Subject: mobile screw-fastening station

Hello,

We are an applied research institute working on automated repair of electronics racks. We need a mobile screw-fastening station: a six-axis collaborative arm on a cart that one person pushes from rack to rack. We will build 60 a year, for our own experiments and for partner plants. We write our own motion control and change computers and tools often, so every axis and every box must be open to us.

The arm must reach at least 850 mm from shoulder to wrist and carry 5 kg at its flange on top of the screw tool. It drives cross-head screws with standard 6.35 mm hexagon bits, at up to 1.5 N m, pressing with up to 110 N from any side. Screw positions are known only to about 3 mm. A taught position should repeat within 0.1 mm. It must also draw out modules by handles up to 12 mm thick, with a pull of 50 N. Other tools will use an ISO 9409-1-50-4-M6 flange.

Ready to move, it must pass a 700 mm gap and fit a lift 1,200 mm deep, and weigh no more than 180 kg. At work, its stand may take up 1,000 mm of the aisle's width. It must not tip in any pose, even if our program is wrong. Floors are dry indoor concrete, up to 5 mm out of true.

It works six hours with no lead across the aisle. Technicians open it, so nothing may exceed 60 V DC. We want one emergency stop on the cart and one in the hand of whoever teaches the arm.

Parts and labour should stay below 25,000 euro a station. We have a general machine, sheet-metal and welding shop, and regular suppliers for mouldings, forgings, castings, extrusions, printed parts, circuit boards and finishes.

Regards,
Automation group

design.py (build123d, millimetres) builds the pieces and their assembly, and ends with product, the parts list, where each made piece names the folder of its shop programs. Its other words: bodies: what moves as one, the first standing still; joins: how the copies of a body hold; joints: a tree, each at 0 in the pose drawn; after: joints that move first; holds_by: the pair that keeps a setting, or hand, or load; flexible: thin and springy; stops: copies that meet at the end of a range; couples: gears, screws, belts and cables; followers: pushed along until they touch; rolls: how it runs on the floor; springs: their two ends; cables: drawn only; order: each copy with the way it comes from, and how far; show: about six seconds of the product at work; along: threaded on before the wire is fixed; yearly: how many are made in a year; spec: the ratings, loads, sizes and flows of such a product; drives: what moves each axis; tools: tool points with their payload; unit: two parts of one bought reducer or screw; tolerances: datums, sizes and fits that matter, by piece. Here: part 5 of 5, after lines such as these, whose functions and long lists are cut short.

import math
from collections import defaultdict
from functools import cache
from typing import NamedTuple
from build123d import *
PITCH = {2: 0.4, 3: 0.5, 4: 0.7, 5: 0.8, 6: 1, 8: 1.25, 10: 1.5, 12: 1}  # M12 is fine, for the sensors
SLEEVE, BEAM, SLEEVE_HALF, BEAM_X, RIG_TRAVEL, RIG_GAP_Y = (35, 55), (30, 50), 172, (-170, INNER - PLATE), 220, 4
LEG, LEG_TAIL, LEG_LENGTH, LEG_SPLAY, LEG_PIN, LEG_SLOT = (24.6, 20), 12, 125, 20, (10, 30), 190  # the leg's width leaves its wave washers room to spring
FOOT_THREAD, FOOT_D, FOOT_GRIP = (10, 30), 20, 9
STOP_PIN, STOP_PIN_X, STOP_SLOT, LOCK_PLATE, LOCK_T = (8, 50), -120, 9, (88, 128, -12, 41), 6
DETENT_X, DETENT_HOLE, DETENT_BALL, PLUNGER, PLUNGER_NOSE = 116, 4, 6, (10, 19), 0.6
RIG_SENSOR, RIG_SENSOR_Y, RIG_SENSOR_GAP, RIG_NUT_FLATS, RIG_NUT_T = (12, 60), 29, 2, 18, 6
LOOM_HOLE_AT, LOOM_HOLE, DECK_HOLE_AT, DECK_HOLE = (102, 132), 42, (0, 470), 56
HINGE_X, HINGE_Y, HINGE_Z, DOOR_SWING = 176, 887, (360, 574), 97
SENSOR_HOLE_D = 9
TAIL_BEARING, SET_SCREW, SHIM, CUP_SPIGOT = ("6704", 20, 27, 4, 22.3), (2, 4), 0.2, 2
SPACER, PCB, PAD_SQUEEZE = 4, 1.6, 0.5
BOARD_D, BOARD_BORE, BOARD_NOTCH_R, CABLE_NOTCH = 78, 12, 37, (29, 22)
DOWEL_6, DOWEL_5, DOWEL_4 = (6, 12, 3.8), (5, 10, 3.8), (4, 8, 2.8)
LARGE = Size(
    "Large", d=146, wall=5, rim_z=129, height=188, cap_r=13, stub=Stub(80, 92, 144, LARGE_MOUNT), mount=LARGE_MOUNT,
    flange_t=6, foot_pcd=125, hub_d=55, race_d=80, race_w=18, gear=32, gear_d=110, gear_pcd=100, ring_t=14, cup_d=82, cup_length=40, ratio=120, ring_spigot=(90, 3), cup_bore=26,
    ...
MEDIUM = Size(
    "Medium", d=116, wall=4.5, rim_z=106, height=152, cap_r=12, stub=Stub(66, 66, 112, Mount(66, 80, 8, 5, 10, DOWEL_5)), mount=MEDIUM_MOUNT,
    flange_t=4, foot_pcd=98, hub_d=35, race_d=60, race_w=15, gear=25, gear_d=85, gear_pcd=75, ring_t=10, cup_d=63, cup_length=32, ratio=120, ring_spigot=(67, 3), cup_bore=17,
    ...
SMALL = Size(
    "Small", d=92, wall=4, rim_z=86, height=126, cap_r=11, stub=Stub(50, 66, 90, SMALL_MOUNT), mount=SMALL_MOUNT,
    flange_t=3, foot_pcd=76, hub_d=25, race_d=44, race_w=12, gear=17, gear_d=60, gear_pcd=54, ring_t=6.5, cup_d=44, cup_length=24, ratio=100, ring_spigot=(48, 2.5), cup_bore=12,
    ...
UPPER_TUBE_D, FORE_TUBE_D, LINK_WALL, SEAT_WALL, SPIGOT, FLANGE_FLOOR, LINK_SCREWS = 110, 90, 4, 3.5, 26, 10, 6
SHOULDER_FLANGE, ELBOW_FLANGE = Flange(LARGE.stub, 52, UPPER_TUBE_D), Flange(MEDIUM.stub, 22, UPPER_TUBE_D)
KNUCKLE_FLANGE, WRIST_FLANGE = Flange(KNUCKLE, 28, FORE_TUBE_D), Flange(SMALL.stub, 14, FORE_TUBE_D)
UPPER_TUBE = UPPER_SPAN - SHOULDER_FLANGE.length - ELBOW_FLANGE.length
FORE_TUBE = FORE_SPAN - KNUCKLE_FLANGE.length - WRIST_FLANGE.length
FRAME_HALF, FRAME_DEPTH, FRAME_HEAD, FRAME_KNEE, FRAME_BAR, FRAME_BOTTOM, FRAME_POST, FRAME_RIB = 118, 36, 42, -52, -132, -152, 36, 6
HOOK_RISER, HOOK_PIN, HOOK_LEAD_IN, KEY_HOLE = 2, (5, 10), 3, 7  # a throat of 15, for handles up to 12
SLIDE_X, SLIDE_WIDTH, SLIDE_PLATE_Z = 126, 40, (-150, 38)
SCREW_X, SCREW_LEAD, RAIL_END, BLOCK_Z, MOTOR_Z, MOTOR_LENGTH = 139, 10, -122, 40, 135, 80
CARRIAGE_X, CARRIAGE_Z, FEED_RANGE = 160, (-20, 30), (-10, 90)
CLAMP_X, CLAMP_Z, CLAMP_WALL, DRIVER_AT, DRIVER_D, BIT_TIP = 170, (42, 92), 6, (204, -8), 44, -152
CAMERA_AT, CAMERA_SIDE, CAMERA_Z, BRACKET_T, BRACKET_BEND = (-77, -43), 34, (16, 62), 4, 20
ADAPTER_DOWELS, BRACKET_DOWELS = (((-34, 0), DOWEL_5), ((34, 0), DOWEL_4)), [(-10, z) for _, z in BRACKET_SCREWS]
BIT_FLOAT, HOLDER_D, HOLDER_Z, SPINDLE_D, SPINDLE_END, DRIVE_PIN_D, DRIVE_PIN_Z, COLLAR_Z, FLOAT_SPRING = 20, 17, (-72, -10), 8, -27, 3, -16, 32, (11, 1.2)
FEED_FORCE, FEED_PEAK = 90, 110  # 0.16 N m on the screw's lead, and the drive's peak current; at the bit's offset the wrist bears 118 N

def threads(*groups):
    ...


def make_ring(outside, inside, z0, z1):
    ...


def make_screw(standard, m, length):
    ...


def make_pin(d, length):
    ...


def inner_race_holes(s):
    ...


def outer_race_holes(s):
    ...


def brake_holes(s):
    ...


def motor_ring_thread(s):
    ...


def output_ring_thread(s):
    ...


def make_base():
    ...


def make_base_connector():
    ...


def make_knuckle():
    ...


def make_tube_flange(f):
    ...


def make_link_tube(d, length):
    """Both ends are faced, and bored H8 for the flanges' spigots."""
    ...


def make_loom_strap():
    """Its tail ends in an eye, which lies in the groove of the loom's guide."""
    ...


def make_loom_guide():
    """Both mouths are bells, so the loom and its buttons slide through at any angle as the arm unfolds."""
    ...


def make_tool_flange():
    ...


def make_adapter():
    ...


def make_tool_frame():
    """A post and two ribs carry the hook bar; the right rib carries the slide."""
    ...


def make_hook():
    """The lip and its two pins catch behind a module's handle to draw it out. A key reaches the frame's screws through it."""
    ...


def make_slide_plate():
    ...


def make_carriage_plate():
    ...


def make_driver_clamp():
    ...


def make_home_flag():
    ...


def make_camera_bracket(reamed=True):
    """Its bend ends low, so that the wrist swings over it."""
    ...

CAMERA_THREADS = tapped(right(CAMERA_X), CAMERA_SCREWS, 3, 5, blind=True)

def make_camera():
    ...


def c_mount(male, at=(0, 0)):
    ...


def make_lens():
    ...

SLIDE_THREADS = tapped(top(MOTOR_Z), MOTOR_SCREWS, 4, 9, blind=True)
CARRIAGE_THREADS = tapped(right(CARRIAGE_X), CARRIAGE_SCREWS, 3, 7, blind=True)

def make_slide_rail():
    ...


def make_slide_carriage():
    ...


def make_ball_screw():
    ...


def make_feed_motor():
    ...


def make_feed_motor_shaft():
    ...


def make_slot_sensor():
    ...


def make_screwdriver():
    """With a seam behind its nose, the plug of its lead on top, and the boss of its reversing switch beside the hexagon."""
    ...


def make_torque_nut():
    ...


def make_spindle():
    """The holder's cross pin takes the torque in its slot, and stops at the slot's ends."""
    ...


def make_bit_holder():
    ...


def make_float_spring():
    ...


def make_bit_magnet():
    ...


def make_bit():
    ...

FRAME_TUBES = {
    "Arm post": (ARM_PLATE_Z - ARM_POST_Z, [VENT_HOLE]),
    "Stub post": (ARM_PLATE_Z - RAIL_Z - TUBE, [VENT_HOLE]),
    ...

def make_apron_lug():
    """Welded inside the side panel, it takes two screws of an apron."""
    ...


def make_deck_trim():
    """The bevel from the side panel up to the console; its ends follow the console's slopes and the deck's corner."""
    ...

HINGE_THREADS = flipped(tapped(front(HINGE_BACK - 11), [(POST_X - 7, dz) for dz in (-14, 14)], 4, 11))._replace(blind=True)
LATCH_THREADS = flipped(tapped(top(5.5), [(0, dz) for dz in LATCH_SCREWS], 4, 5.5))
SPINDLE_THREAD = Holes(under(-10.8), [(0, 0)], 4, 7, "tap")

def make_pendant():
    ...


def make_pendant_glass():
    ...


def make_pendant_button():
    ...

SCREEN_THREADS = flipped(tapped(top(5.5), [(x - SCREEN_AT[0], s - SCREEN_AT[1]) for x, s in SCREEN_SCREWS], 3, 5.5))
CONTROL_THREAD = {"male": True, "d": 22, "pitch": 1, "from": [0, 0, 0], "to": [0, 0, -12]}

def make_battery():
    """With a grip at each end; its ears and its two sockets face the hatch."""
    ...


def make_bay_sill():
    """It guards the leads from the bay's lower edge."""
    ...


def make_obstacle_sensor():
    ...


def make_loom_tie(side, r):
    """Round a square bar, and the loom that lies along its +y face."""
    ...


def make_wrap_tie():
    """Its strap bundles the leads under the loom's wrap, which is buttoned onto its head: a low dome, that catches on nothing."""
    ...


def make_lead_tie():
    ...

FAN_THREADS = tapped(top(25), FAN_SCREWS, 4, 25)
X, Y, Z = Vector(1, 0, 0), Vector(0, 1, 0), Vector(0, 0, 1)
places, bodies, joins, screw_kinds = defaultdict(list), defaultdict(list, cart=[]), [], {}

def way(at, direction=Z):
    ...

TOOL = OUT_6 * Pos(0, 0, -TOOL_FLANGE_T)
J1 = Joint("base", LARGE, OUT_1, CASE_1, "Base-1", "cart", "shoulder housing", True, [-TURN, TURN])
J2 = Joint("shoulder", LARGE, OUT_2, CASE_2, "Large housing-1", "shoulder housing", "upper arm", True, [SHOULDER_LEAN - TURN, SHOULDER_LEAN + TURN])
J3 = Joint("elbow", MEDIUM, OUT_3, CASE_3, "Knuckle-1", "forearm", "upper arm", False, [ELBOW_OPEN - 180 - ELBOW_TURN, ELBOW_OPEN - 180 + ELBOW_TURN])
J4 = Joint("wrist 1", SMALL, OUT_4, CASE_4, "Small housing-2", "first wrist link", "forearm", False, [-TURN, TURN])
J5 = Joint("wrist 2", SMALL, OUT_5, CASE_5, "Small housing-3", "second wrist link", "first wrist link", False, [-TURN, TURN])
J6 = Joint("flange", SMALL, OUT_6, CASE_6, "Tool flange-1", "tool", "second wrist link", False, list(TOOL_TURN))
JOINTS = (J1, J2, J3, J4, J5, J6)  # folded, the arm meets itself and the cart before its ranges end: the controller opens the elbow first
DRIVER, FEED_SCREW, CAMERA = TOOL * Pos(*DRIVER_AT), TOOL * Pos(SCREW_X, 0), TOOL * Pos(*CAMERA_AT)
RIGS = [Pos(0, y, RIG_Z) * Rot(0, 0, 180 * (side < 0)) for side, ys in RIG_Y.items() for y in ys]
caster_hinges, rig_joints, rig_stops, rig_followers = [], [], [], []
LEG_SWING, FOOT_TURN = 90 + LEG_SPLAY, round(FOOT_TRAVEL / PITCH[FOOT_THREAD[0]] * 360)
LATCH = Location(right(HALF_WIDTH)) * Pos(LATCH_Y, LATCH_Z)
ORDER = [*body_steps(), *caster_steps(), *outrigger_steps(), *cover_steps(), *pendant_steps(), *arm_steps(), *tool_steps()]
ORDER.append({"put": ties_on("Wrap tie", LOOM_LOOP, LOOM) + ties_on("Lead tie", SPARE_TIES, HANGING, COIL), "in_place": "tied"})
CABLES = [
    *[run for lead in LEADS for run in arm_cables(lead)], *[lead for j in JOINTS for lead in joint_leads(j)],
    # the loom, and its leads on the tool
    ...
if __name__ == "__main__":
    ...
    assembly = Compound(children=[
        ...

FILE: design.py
        *[at * make_battery() for at in places["Battery"]],  # Battery
        *[at * make_apron_lug() for at in places["Apron lug"]],  # Apron lug
        *[at * make_deck_trim() for at in places["Deck trim"]],  # Deck trim
        *[at * make_bay_sill() for at in places["Bay sill"]],  # Bay sill
        *[at * make_wrap_tie() for at in places["Wrap tie"]],  # Wrap tie
        *[at * make_lead_tie() for at in places["Lead tie"]],  # Lead tie
        *[at * make_obstacle_sensor() for at in places["Obstacle sensor"]],  # Obstacle sensor
        *[at * make_pendant() for at in places["Pendant"]],  # Pendant
        *[at * make_pendant_glass() for at in places["Pendant glass"]],  # Pendant glass
        *[at * make_pendant_button() for at in places["Pendant stop button"]],  # Pendant stop button
        *[at * make_base() for at in places["Base"]],  # Base
        *[at * make_base_connector() for at in places["Base connector"]],  # Base connector
        *[at * make_ring(20, 10.5, 0, 2) for at in places["Base washer"]],  # Base washer
        *[at * make_link_tube(UPPER_TUBE_D, UPPER_TUBE) for at in places["Upper arm tube"]],  # Upper arm tube
        *[at * make_tube_flange(SHOULDER_FLANGE) for at in places["Shoulder flange"]],  # Shoulder flange
        *[at * make_tube_flange(ELBOW_FLANGE) for at in places["Elbow flange"]],  # Elbow flange
        *[at * make_link_tube(FORE_TUBE_D, FORE_TUBE) for at in places["Forearm tube"]],  # Forearm tube
        *[at * make_tube_flange(KNUCKLE_FLANGE) for at in places["Knuckle flange"]],  # Knuckle flange
        *[at * make_tube_flange(WRIST_FLANGE) for at in places["Wrist flange"]],  # Wrist flange
        *[at * make_loom_strap() for at in places["Loom strap"]],  # Loom strap
        *[at * make_loom_guide() for at in places["Loom guide"]],  # Loom guide
        *[at * make_tool_flange() for at in places["Tool flange"]],  # Tool flange
        *[at * make_knuckle() for at in places["Knuckle"]],  # Knuckle
        *[at * make_hook() for at in places["Hook"]],  # Hook
        *[at * make_pin(*HOOK_PIN) for at in places["Hook pin"]],  # Hook pin
        *[at * make_pin(6, 12) for at in places["Flange dowel"]],  # Flange dowel
        *[at * make_ball_screw() for at in places["Ball screw"]],  # Ball screw
        *[at * make_feed_motor_shaft() for at in places["Feed motor shaft"]],  # Feed motor shaft
        *[at * make_ring(19, 8, 0, 25) for at in places["Feed coupling"]],  # Feed coupling
        *[at * make_driver_clamp() for at in places["Driver clamp"]],  # Driver clamp
        *[at * make_screwdriver() for at in places["Screwdriver"]],  # Screwdriver
        *[at * make_spindle() for at in places["Spindle"]],  # Spindle
        *[at * make_bit_holder() for at in places["Bit holder"]],  # Bit holder
        *[at * make_float_spring() for at in places["Float spring"]],  # Float spring
        *[at * make_bit() for at in places["Bit"]],  # Bit
        *[at * make_loom_tie(SLIDE_WIDTH, 2) for at in places["Tool loom tie"]],  # Tool loom tie
        *[at * make_bit_magnet() for at in places["Bit magnet"]],  # Bit magnet
        *[at * make_camera_bracket() for at in places["Camera bracket"]],  # Camera bracket
        *[at * make_camera() for at in places["Camera"]],  # Camera
        *[at * make_lens() for at in places["Lens"]],  # Lens
        *[at * make_carriage_plate() for at in places["Carriage plate"]],  # Carriage plate
        *[at * make_tool_frame() for at in places["Tool frame"]],  # Tool frame
        *[at * make_slide_plate() for at in places["Slide plate"]],  # Slide plate
        *[at * make_slide_rail() for at in places["Slide rail"]],  # Slide rail
        *[at * make_slide_carriage() for at in places["Slide carriage"]],  # Slide carriage
        *[at * make_feed_motor() for at in places["Feed motor"]],  # Feed motor
        *[at * make_home_flag() for at in places["Home flag"]],  # Home flag
        *[at * make_slot_sensor() for at in places["Slot sensor"]],  # Slot sensor
        *[at * make_torque_nut() for at in places["Torque nut"]],  # Torque nut
        *[at * make_adapter() for at in places["Tool adapter"]],  # Tool adapter
        *[at * make_screw("ISO10642", 3, 10) for at in places["Countersunk screw M3x10 with thread lock"]],  # Countersunk screw M3x10 with thread lock
        *[at * make_screw("ISO10642", 4, 10) for at in places["Countersunk screw M4x10 with thread lock"]],  # Countersunk screw M4x10 with thread lock
        *[at * make_screw("ISO10642", 4, 12) for at in places["Countersunk screw M4x12 with thread lock"]],  # Countersunk screw M4x12 with thread lock
        *[at * make_screw("ISO10642", 5, 16) for at in places["Countersunk screw M5x16 with thread lock"]],  # Countersunk screw M5x16 with thread lock
        *[at * make_screw("ISO4762", 2, 6) for at in places["Cap screw M2x6 with thread lock"]],  # Cap screw M2x6 with thread lock
        *[at * make_screw("ISO4762", 3, 6) for at in places["Cap screw M3x6 with thread lock"]],  # Cap screw M3x6 with thread lock
        *[at * make_screw("ISO4762", 3, 8) for at in places["Cap screw M3x8 with thread lock"]],  # Cap screw M3x8 with thread lock
        *[at * make_screw("ISO4762", 3, 10) for at in places["Cap screw M3x10 with thread lock"]],  # Cap screw M3x10 with thread lock
        *[at * make_screw("ISO4762", 3, 12) for at in places["Cap screw M3x12 with thread lock"]],  # Cap screw M3x12 with thread lock
        *[at * make_screw("ISO4762", 3, 14) for at in places["Cap screw M3x14 with thread lock"]],  # Cap screw M3x14 with thread lock
        *[at * make_screw("ISO4762", 3, 16) for at in places["Cap screw M3x16 with thread lock"]],  # Cap screw M3x16 with thread lock
        *[at * make_screw("ISO4762", 3, 35) for at in places["Cap screw M3x35 with thread lock"]],  # Cap screw M3x35 with thread lock
        *[at * make_screw("ISO4762", 4, 6) for at in places["Cap screw M4x6 with thread lock"]],  # Cap screw M4x6 with thread lock
        *[at * make_screw("ISO4762", 4, 8) for at in places["Cap screw M4x8 with thread lock"]],  # Cap screw M4x8 with thread lock
        *[at * make_screw("ISO4762", 4, 10) for at in places["Cap screw M4x10 with thread lock"]],  # Cap screw M4x10 with thread lock
        *[at * make_screw("ISO4762", 4, 12) for at in places["Cap screw M4x12 with thread lock"]],  # Cap screw M4x12 with thread lock
        *[at * make_screw("ISO4762", 4, 16) for at in places["Cap screw M4x16 with thread lock"]],  # Cap screw M4x16 with thread lock
        *[at * make_screw("ISO4762", 4, 20) for at in places["Cap screw M4x20 with thread lock"]],  # Cap screw M4x20 with thread lock
        *[at * make_screw("ISO4762", 4, 25) for at in places["Cap screw M4x25 with nylon patch"]],  # Cap screw M4x25 with nylon patch
        *[at * make_screw("ISO4762", 4, 25) for at in places["Cap screw M4x25 with thread lock"]],  # Cap screw M4x25 with thread lock
        *[at * make_screw("ISO4762", 4, 55) for at in places["Cap screw M4x55 with thread lock"]],  # Cap screw M4x55 with thread lock
        *[at * make_screw("ISO4762", 5, 10) for at in places["Cap screw M5x10 with thread lock"]],  # Cap screw M5x10 with thread lock
        *[at * make_screw("ISO4762", 5, 16) for at in places["Cap screw M5x16 with thread lock"]],  # Cap screw M5x16 with thread lock
        *[at * make_screw("ISO4762", 5, 20) for at in places["Cap screw M5x20 with thread lock"]],  # Cap screw M5x20 with thread lock
        *[at * make_screw("ISO4762", 5, 25) for at in places["Cap screw M5x25 with thread lock"]],  # Cap screw M5x25 with thread lock
        *[at * make_screw("ISO4762", 5, 30) for at in places["Cap screw M5x30 with thread lock"]],  # Cap screw M5x30 with thread lock
        *[at * make_screw("ISO4762", 6, 10) for at in places["Cap screw M6x10 with thread lock"]],  # Cap screw M6x10 with thread lock
        *[at * make_screw("ISO4762", 6, 12) for at in places["Cap screw M6x12 with thread lock"]],  # Cap screw M6x12 with thread lock
        *[at * make_screw("ISO4762", 6, 25) for at in places["Cap screw M6x25 with thread lock"]],  # Cap screw M6x25 with thread lock
        *[at * make_screw("ISO4762", 8, 14) for at in places["Cap screw M8x14 with thread lock"]],  # Cap screw M8x14 with thread lock
        *[at * make_screw("ISO4762", 10, 35) for at in places["Cap screw M10x35 with thread lock"]],  # Cap screw M10x35 with thread lock
        *[at * make_screw("ISO7380", 4, 6) for at in places["Button screw M4x6 with thread lock"]],  # Button screw M4x6 with thread lock
        *[at * make_screw("ISO7380", 4, 8) for at in places["Button screw M4x8 with thread lock"]],  # Button screw M4x8 with thread lock
        *[at * make_screw("ISO7380", 4, 12) for at in places["Button screw M4x12 with thread lock"]],  # Button screw M4x12 with thread lock
    ])

# ---------------------------------------------------------------- the product
ORANGE, LIGHT, DARK, BLACK = "#f7a21b paint", "#c6c4c2 paint", "#41454f paint", "#1b1b1e paint"
ALLOY, SHEET_STEEL, FRAME_STEEL = "aluminium 6061-T6", "steel DC01", "mild steel S235"


def made(material, finish, *names):
    return {name: {"folder": name.lower().replace(" ", "_"), "material": material, "finish": finish} for name in names}


def bought(name, finish, material, grams, *holes):
    return {"bought": name, "finish": finish, "material": material, "grams": grams, **({"threads": threads(*holes)} if holes else {})}


def male_thread(m, z0, z1):
    return {"threads": [{"male": True, "d": m, "pitch": PITCH[m], "from": [0, 0, z0], "to": [0, 0, z1]}]}


def joint_pieces(s):
    inner, outer, spline, cup, wave, stator, rotor, brake = s.grams
    race = f"crossed roller bearing {s.hub_d} x {s.gear_d}, for gear size {s.gear}"
    gear = f"strain wave reducer, high-torque cup set, size {s.gear}, ratio {s.ratio}"  # ordered hollow, with the bores and screw circles drawn here
    motor = f"frameless brushless motor {s.stator_d} x {s.stack}, 48 V, {s.motor_torque} N m"
    holding = f"spring-applied brake 24 V, {s.brake_torque} N m"
    seal = lambda size: bought("rotary shaft seal {} x {} x {}".format(*size), "black rubber", "rubber NBR", round(size[1] / 15, 1))
    kinds = {
        "inner race": bought(race, "steel", "steel", inner, inner_race_holes(s)), "outer race": bought(race, "steel", "steel", outer, outer_race_holes(s)),
        "circular spline": bought(gear, "steel", "steel", spline), "flexspline": bought(gear, "steel", "steel", cup), "wave generator": bought(gear, "steel", "steel", wave),
        "friction shim": bought(f"diamond-coated friction shim for gear size {s.gear}", "steel", "steel", round(s.hub_d**2 / 1500, 1)),
        "stator": bought(motor, "copper", "steel", stator), "rotor": bought(motor, "blackened steel", "steel", rotor),
        "brake": bought(holding, "blackened steel", "steel", round(0.85 * brake), brake_holes(s)[1]),
        "brake hub": bought(holding, "steel", "steel", round(0.05 * brake)), "brake disc": bought(holding, "steel", "steel", round(0.1 * brake)),
        "bearing inner ring": {"bought": f"BEARING {s.bearing[0]}"}, "bearing outer ring": {"bought": f"BEARING {s.bearing[0]}"},  # 2RS, greased for life
        "preload washer": bought(f"wave spring washer for bearing {s.bearing[0]}, free height 1.5", "blackened steel", "spring steel", round(s.bearing[2] / 50, 1)),
        "O-ring": {"bought": f"ORING {s.hub_d - 2.5}x1.5", "material": "rubber NBR"}, "shaft seal": seal(s.shaft_seal), "tube seal": seal(s.tube_seal),
        "encoder shim": bought(f"shim ring {s.tail_d} x {s.tail_d + 5}, chosen from 0.1 to 0.5", "steel", "steel", round(s.tail_d / 50, 1)),
        "motor encoder ring": bought(f"magnetic incremental encoder ring on a hub, bore {s.tail_d}", "blackened steel", "steel", 24, motor_ring_thread(s)),
        "output encoder ring": bought(f"magnetic absolute encoder ring on a hub, 19 bit, bore {s.tube_d}", "blackened steel", "steel", 18, output_ring_thread(s)),
        "lead grommet": bought(f"slit grommet for a hole of {BOARD_BORE} and three leads of {s.lead_d}", "black rubber", "rubber EPDM", 0.5),
        "seam ring": bought(f"face lip ring {s.d}", "black rubber", "rubber NBR", round(s.d / 10))}
    return {
        **made("aluminium A356", ORANGE, f"{s.name} housing"), **made("PA12", BLACK, f"{s.name} cap"), **made("foam", "black rubber", f"{s.name} cap gasket"),
        **made("steel C45", "steel", f"{s.name} output flange", f"{s.name} rotor shaft"), **made("stainless steel 304", "stainless steel", f"{s.name} wire tube"),
        **made(SHEET_STEEL, "zinc steel", f"{s.name} bearing retainer"),
        **made(ALLOY, "aluminium", f"{s.name} front plate", f"{s.name} motor casing"), **{f"{s.name} {kind}": entry for kind, entry in kinds.items()}}


SLIDE_UNIT = f"ball screw slide, 40 profile rail, screw 8 x {SCREW_LEAD}, stroke 100"
DRIVER_UNIT = f"screwdriver with brushless gear motor 24 V 60 W, 2 N m, 1000 rpm, sprung bit holder with {BIT_FLOAT} mm float"
FEED_MOTOR, CAMERA_UNIT = "servo motor 40 mm, 24 V 50 W, 0.16 N m, with encoder and brake", "GigE camera with C-mount lens, 12 mm"
CASTER, HINGE, LOCK = "swivel caster with brake, 75 mm, 100 kg", "concealed weld-on hinge", "flush quarter-turn cabinet lock with detent"
SCREEN, TEACH, KEYED = "touchscreen 8 inch, 24 V 10 W", "teach pendant 24 V with emergency stop button and enabling switch", "key switch 22 mm (off, on, spring return to reset), with its keys"
DETENT = "spring plunger M{} x {} with ball and nylon patch, 24 to 45 N".format(*PLUNGER)
tool_axis = lambda direction: [round(v, 6) for v in way(TOOL, direction)]
on_driver = lambda z: list((DRIVER * Pos(0, 0, z)).position)

product = {
    "name": "Mobile screw-fastening station with a six-axis collaborative robot arm",
    "yearly": 60,
    "pieces": {
        **made(FRAME_STEEL, LIGHT, "Floor plate", "Cross plate", "Arm plate", "Terminal plate", "Backplate", *FRAME_TUBES),
        **made(FRAME_STEEL, LIGHT, "Outrigger sleeve", "Lock plate", "Outrigger beam", "Foot cover", "Ballast bar"), **made(ALLOY, "anodised aluminium", "Outrigger leg"),
        **made(SHEET_STEEL, LIGHT, "Door side panel", "Far side panel", "Battery hatch", "Battery guide", "Front apron", "Rear apron", "Apron lug", "Deck", "Rear panel", "Door", "Door keeper"),
        **made("aluminium 5052-H32", LIGHT, "Tray", "Tray side", "Tray end"), **made("aluminium 6063-T6", LIGHT, "Deck trim"),
        **made(SHEET_STEEL, DARK, "Console", "Cheek", "Screen panel", "Front panel"),
        **made("acrylic", "black plastic", "Cheek pane"), **made("PA12", "black plastic", "Loom guide"),
        **made(ALLOY, "#b4b4b6 paint", "Base"), **made("aluminium A356", ORANGE, "Knuckle"),
        **made(ALLOY, "#1d1d20 anodised aluminium", "Shoulder flange", "Elbow flange", "Knuckle flange", "Wrist flange"),
        **made("aluminium 6063-T6", "#1d1d20 anodised aluminium", "Upper arm tube", "Forearm tube"),
        **made(ALLOY, "anodised aluminium", "Tool flange", "Tool adapter", "Tool frame", "Hook", "Slide plate", "Carriage plate"),
        **made(ALLOY, "#2b4478 anodised aluminium", "Driver clamp"), **made("aluminium 5052-H32", "anodised aluminium", "Camera bracket", "Home flag"),
        **made("FR4", "blue plastic", "Drive board"), **made(ALLOY, "aluminium", "Encoder bracket"),
        **joint_pieces(LARGE), **joint_pieces(MEDIUM), **joint_pieces(SMALL),
        "Lead bush": bought("cable bush 6 x 5 x 3.5", "white plastic", "PA6", 0.1),
        **{f"Power {half}": bought("keyed two-pole plug pair, 45 A, whose crimp contacts latch in after threading", "red plastic", "PC", 7) for half in ("socket", "plug")},
        **{f"Motor {half}": bought("keyed three-pole plug pair MR30, 15 A, 30 A peak", "yellow plastic", "PA6", 1.5) for half in ("socket", "plug")},
        "Encoder reader": bought("dual magnetic encoder reader with keyed lead, 3.3 V, SPI", "green plastic", "FR4", 3),
        **{f"Tail bearing {ring} ring": bought("sealed ball bearing {}, {} x {} x {}".format(*TAIL_BEARING), "steel", "steel", grams) for ring, grams in (("inner", 2), ("outer", 4))},
        "Board spacer": bought(f"round spacer for M3, 6 x {SPACER}", "brass", "brass", 0.7), "Set screw": {"bought": "ISO4026 M{}x{}".format(*SET_SCREW)},
        "Thermal pad": bought("thermal gap pad 6 W/mK, 4.5 thick, die cut", "grey rubber", "silicone", 5),
        "Base connector": bought("heavy-duty connector with hood and gland, 48 V 40 A and four signal pins", "#a9a9ab paint", "aluminium", 220), "Base washer": {"bought": "ISO7089 M10"},
        "Loom strap": {**bought("hook and loop strap 34 wide, with a cable eye", "#d8d8dc fabric", "fabric", 14), "flexible": True},
        **{name: {**bought("cable tie 4.8 x 250", "black plastic", "PA66", 1), "flexible": True} for name in ("Tool loom tie", "Cart loom tie")},
        "Lead tie": {**bought("cable tie 3.5 x 100", "white plastic", "PA66", 0.5), "flexible": True},
        "Wrap tie": {**bought("button tie with a domed head, strap 25 wide", "white plastic", "PA66", 1.8), "flexible": True}, "Bay sill": bought("edge guard for sheet of 1.5, 316 long", "#b4b0aa plastic", "PVC", 18),
        "Slide rail": bought(SLIDE_UNIT, "blackened steel", "steel", 520, SLIDE_THREADS), "Slide carriage": bought(SLIDE_UNIT, "steel", "steel", 110, CARRIAGE_THREADS),
        "Ball screw": bought(SLIDE_UNIT, "steel", "steel", 80), "Feed coupling": bought("clamp coupling 8 x 8", "aluminium", "aluminium", 16),
        "Feed motor": bought(FEED_MOTOR, BLACK, "aluminium", 400), "Feed motor shaft": bought(FEED_MOTOR, "steel", "steel", 22),
        "Slot sensor": bought("slot photo sensor 24 V, home and limit switch", "black plastic", "PBT", 8),
        "Screwdriver": bought(DRIVER_UNIT, "#2f4c88 plastic", "aluminium", 600), "Torque nut": bought(DRIVER_UNIT, "#e0603c plastic", "aluminium", 50),
        "Spindle": bought(DRIVER_UNIT, "steel", "steel", 35), "Bit holder": bought(DRIVER_UNIT, "steel", "steel", 80), "Float spring": bought(DRIVER_UNIT, "steel", "spring steel", 4),
        "Bit": bought("cross bit PH1 x 100, 6.35 hexagon", "steel", "tool steel", 17),
        "Camera": {**bought(CAMERA_UNIT, BLACK, "aluminium", 95), "threads": [*threads(CAMERA_THREADS), c_mount(False, CAMERA_AT)]},
        "Lens": {**bought(CAMERA_UNIT, BLACK, "aluminium", 100), "threads": [c_mount(True)]},
        "Caster plate": bought(CASTER, "zinc steel", "steel", 300), "Caster fork": bought(CASTER, BLACK, "steel", 380),
        "Caster pedal": bought(CASTER, "#d8d4cc plastic", "PA6", 20), "Caster wheel": bought(CASTER, "#e8861e plastic", "TPU", 160),
        "Outrigger foot": {**bought("levelling screw M{} x {} with a knurled, domed head and a nylon patch".format(*FOOT_THREAD), "zinc steel", "steel", 57), **male_thread(FOOT_THREAD[0], 0, -FOOT_THREAD[1])},
        "Ball plunger": {**bought(DETENT, "blackened steel", "steel", 7), **male_thread(PLUNGER[0], PLUNGER[1], 0)}, "Plunger ball": bought(DETENT, "steel", "steel", 0.9),
        "Outrigger sensor": {**bought("inductive safety sensor M12 x 1, range 4 mm, 24 V, two channels, for wiring in series", "stainless steel", "stainless steel", 30), **male_thread(RIG_SENSOR[0], RIG_SENSOR[1] - 12, 5)},
        "Sensor nut": {"bought": f"ISO4035 M{RIG_SENSOR[0]}x{PITCH[RIG_SENSOR[0]]}"},
        "Leg pin": {"bought": "ISO2338 {}x{}".format(*LEG_PIN)}, "Stop pin": {"bought": "ISO2338 {}x{}".format(*STOP_PIN)}, "Leg washer": {"bought": f"DIN137 M{LEG_PIN[0]}"},
        "Hinge block": bought(HINGE, "zinc steel", "steel", 160, HINGE_THREADS), "Hinge leaf": bought(HINGE, "steel", "mild steel S235", 28),
        "Latch case": bought(LOCK, "chrome", "zinc", 110, LATCH_THREADS), "Latch spindle": bought(LOCK, "chrome", "zinc", 15, SPINDLE_THREAD),
        "Latch cam": bought("cranked cam for a quarter-turn lock", "zinc steel", "steel", 25),
        "Pendant": bought(TEACH, "black plastic", "ABS", 1300), "Pendant glass": bought(TEACH, "#9a9896 plastic", "glass", 80), "Pendant stop button": bought(TEACH, "#d8343c plastic", "PA6", 20),
        "Touchscreen": bought(SCREEN, "aluminium", "aluminium", 650, SCREEN_THREADS), "Screen glass": bought(SCREEN, "#101012 plastic", "glass", 80),
        "Stop button": {**bought("emergency stop button 40 mm, two channels", "#dc4440 plastic", "PA6", 60), "threads": [CONTROL_THREAD]},
        "Key switch": {**bought(KEYED, "chrome", "zinc", 70), "threads": [CONTROL_THREAD]}, "Keys": bought(KEYED, "black plastic", "PA6", 14),
        "Control nut": {**bought("ring nut M22 x 1", "black plastic", "PA6", 2), "threads": [{**CONTROL_THREAD, "male": False, "to": [0, 0, 4]}]},
        "Charging socket": bought("shrouded charging socket with switch and fuse, 60 V DC 20 A", "#38383a plastic", "PA6 V0", 45),
        "Battery": bought("lithium iron phosphate battery pack 48 V 40 Ah, with protection board, thermistor and 60 A fuse", BLACK, "steel", 18000),

        "Obstacle sensor": bought("infrared obstacle sensor 24 V", "black plastic", "ABS", 70), "Tie mount": bought("self-adhesive cable tie mount", "black plastic", "PA6", 1),
        "Fan": bought("fan 80 mm, 24 V 2 W", "black plastic", "PBT", 80, FAN_THREADS),
        "Vision computer": bought("fanless vision computer 24 V 60 W", BLACK, "aluminium", 2800), "Network switch": bought("network switch 24 V 6 W, PoE", BLACK, "steel", 600),
        "Feed drive": bought("servo drive 24 V, 4 A peak", BLACK, "aluminium", 600), "Screwdriver controller": bought("screwdriver controller 24 V 12 A", BLACK, "steel", 700),
        "Arm controller": bought("robot controller 24 V 40 W, CAN, with precharge, hand guiding and two safety outputs", BLACK, "steel", 3500),
        "Hold fuse": bought("fuse terminal with a quick 2 A fuse, 5 x 20, 125 V DC, 1500 A breaking", "black plastic", "PA6 V0", 20),
        "Converter": bought("DC converter 48 V to 24 V 25 A", "aluminium", "aluminium", 900), "Brake chopper": bought("brake chopper 56 V with resistor 100 W", "aluminium", "aluminium", 400),
        "Drive breaker": bought("DC circuit breaker 60 V C32", "#e4e4e0 plastic", "PA6 V0", 120), "Breaker": bought("DC circuit breaker 60 V C16", "#e4e4e0 plastic", "PA6 V0", 120),
        "Safety relay": bought("safety relay 24 V, two channels, delayed contacts, feedback loop, manual reset", "yellow plastic", "PA6 V0", 190),
        "Contactor": bought("two-pole DC contactor 48 V 50 A with mirror contact, coil 24 V", "grey plastic", "PA6 V0", 260),
        "Terminal strip": bought("terminal blocks, 28 ways, 32 A, eight with fuses", "#b8b8b4 plastic", "PA6 V0", 260),
        "Control rail": bought("DIN rail TH35, 170 long", "zinc steel", "steel", 60), "Terminal rail": bought("DIN rail TH35, 250 long", "zinc steel", "steel", 88),
        **{f"{name} grommet": bought(f"open grommet for a hole of {d}", "black rubber", "rubber EPDM", round(d / 12, 1)) for name, d in (("Deck", DECK_HOLE), ("Loom", LOOM_HOLE), ("Sensor", SENSOR_HOLE_D))},
        "Bit magnet": {"bought": "MAGNET 6x3"}, "Clinch nut": {"bought": "CLINCH M4"}, "Clinch stud": {"bought": "STUD M4x12"}, "Lock nut": {"bought": "ISO10511 M4"},
        "Base dowel": {"bought": "ISO2338 6x20"}, "Flange dowel": {"bought": "ISO2338 6x12"}, "Hook pin": {"bought": "ISO2338 {}x{}".format(*HOOK_PIN)},
        **{f"Dowel {d}x{length}": {"bought": f"ISO2338 {d}x{length}"} for d, length, _ in (DOWEL_6, DOWEL_5, DOWEL_4)},
        **{name: {"bought": f"{standard} M{m}x{length}"} for name, (standard, m, length) in screw_kinds.items()},
    },
    "bodies": dict(bodies),
    # The camera's two dowels stand close together, so the jig of its bracket is bored to close positions
    "tolerances": {
        name: {"general": "ISO 2768-mK", "features": [{"at": [x, inward - FRAME_DEPTH / 2, z], "size": "H7", "position": 0.04} for x, z in BRACKET_DOWELS]}
        for name, inward in (("Camera bracket", -BRACKET_T / 2), ("Tool frame", BRACKET_T / 2))},
    "joins": joins,
    "joints": [
        *[hinge for j in JOINTS for hinge in j.hinges],
        {"name": "feed", "type": "slide", "on": "tool", "moves": "carriage", "at": list(FEED_SCREW.position), "axis": tool_axis(-Z), "range": list(FEED_RANGE)},
        {"name": "feed screw", "type": "hinge", "on": "tool", "moves": "feed screw", "at": list(FEED_SCREW.position), "axis": tool_axis(-Z)},
        {"name": "bit", "type": "hinge", "on": "carriage", "moves": "spindle", "at": list(DRIVER.position), "axis": tool_axis(-Z)},
        {"name": "float", "type": "slide", "on": "spindle", "moves": "bit holder", "at": list(DRIVER.position), "axis": tool_axis(Z), "range": [0, BIT_FLOAT]},
        {"name": "latch", "type": "hinge", "on": "door", "moves": "latch", "at": list(LATCH.position), "axis": [1, 0, 0], "range": [0, 90], "holds_by": ["Latch case-1", "Latch spindle-1"]},
        {"name": "door", "type": "hinge", "on": "cart", "moves": "door", "at": [HINGE_X, HINGE_Y, HINGE_Z[0]], "axis": [0, 0, 1], "range": [0, DOOR_SWING], "after": {"latch": 90}, "holds_by": "hand"},
        *caster_hinges, *rig_joints,
    ],
    "stops": [{"joint": "feed", "at": at, "between": ["Slide carriage-1", "Slide rail-1"]} for at in FEED_RANGE]
    + [{"joint": "float", "at": at, "between": ["Bit holder-1", "Spindle-1"]} for at in (0, BIT_FLOAT)] + rig_stops,
    "followers": rig_followers,
    "springs": [{"copy": "Float spring-1", "from": ["spindle", on_driver(COLLAR_Z)], "to": ["bit holder", on_driver(HOLDER_Z[1])]}],
    "couples": [*[j.couple for j in JOINTS], {"follows": "feed screw", "drive": "feed", "ratio": -360 / SCREW_LEAD, "between": ["Ball screw-1", "Slide carriage-1"], "unit": True}],
    "drives": [
        *[j.rating for j in JOINTS],
        {"joint": "feed", "by": ["Feed motor-1", "Feed motor shaft-1"], "rated": FEED_FORCE, "peak": FEED_PEAK, "speed": 100, "brake": True},
        {"joint": "bit", "by": ["Screwdriver-1", "Spindle-1"], "rated": 0.5, "peak": 2, "speed": 6000, "brake": False},
    ],
    # The rating at the flange, counted on top of the screw tool
    "tools": [{"on": "Tool flange-1", "at": list(TOOL.position), "payload_kg": 5}],
    # It is pushed by hand, and stands on its outriggers and the casters' brakes, whose pedals are drawn fixed
    "rolls": {"along": [1, 0, 0], "wheels": [[f"wheel {k}", f"Caster wheel-{k}"] for k in range(1, 5)]},
    "cables": CABLES,
    "order": ORDER,
    "show": [
        *[{"move": {f"{name} {k}": to for k in range(1, len(RIGS) + 1)}, "seconds": 0.5} for name, to in (("outrigger", RIG_TRAVEL), ("leg", LEG_SWING), ("foot", FOOT_TURN))],
        {"move": {"shoulder": 70, "elbow": -45}, "seconds": 1.2},
        {"move": {"base": -35, "shoulder": 105, "elbow": -80, "wrist 1": -14, "wrist 2": 20, "flange": -40}, "seconds": 1.3},
        {"move": {"base": 10, "shoulder": 120, "elbow": -85, "wrist 1": -4, "wrist 2": 0, "flange": 20}, "seconds": 0.9},
        {"move": {"feed": 70, "bit": 1440}, "seconds": 1.2, "steady": True},
        {"move": {"feed": 0}, "seconds": 0.7},
        {"move": {"base": 0, "shoulder": 60, "elbow": -40, "wrist 1": 0, "flange": 0}, "seconds": 1},
        {"move": {"shoulder": 0, "elbow": 0}, "seconds": 1},
    ],
    "spec": {
        "grams": 150000,
        "volts": 48, "watts": 600, "run_hours": 6,
        "loads": [{"on": "Bit-1", "newtons": FEED_PEAK, "way": tool_axis(Z), "at": on_driver(BIT_TIP)}],
    },
}
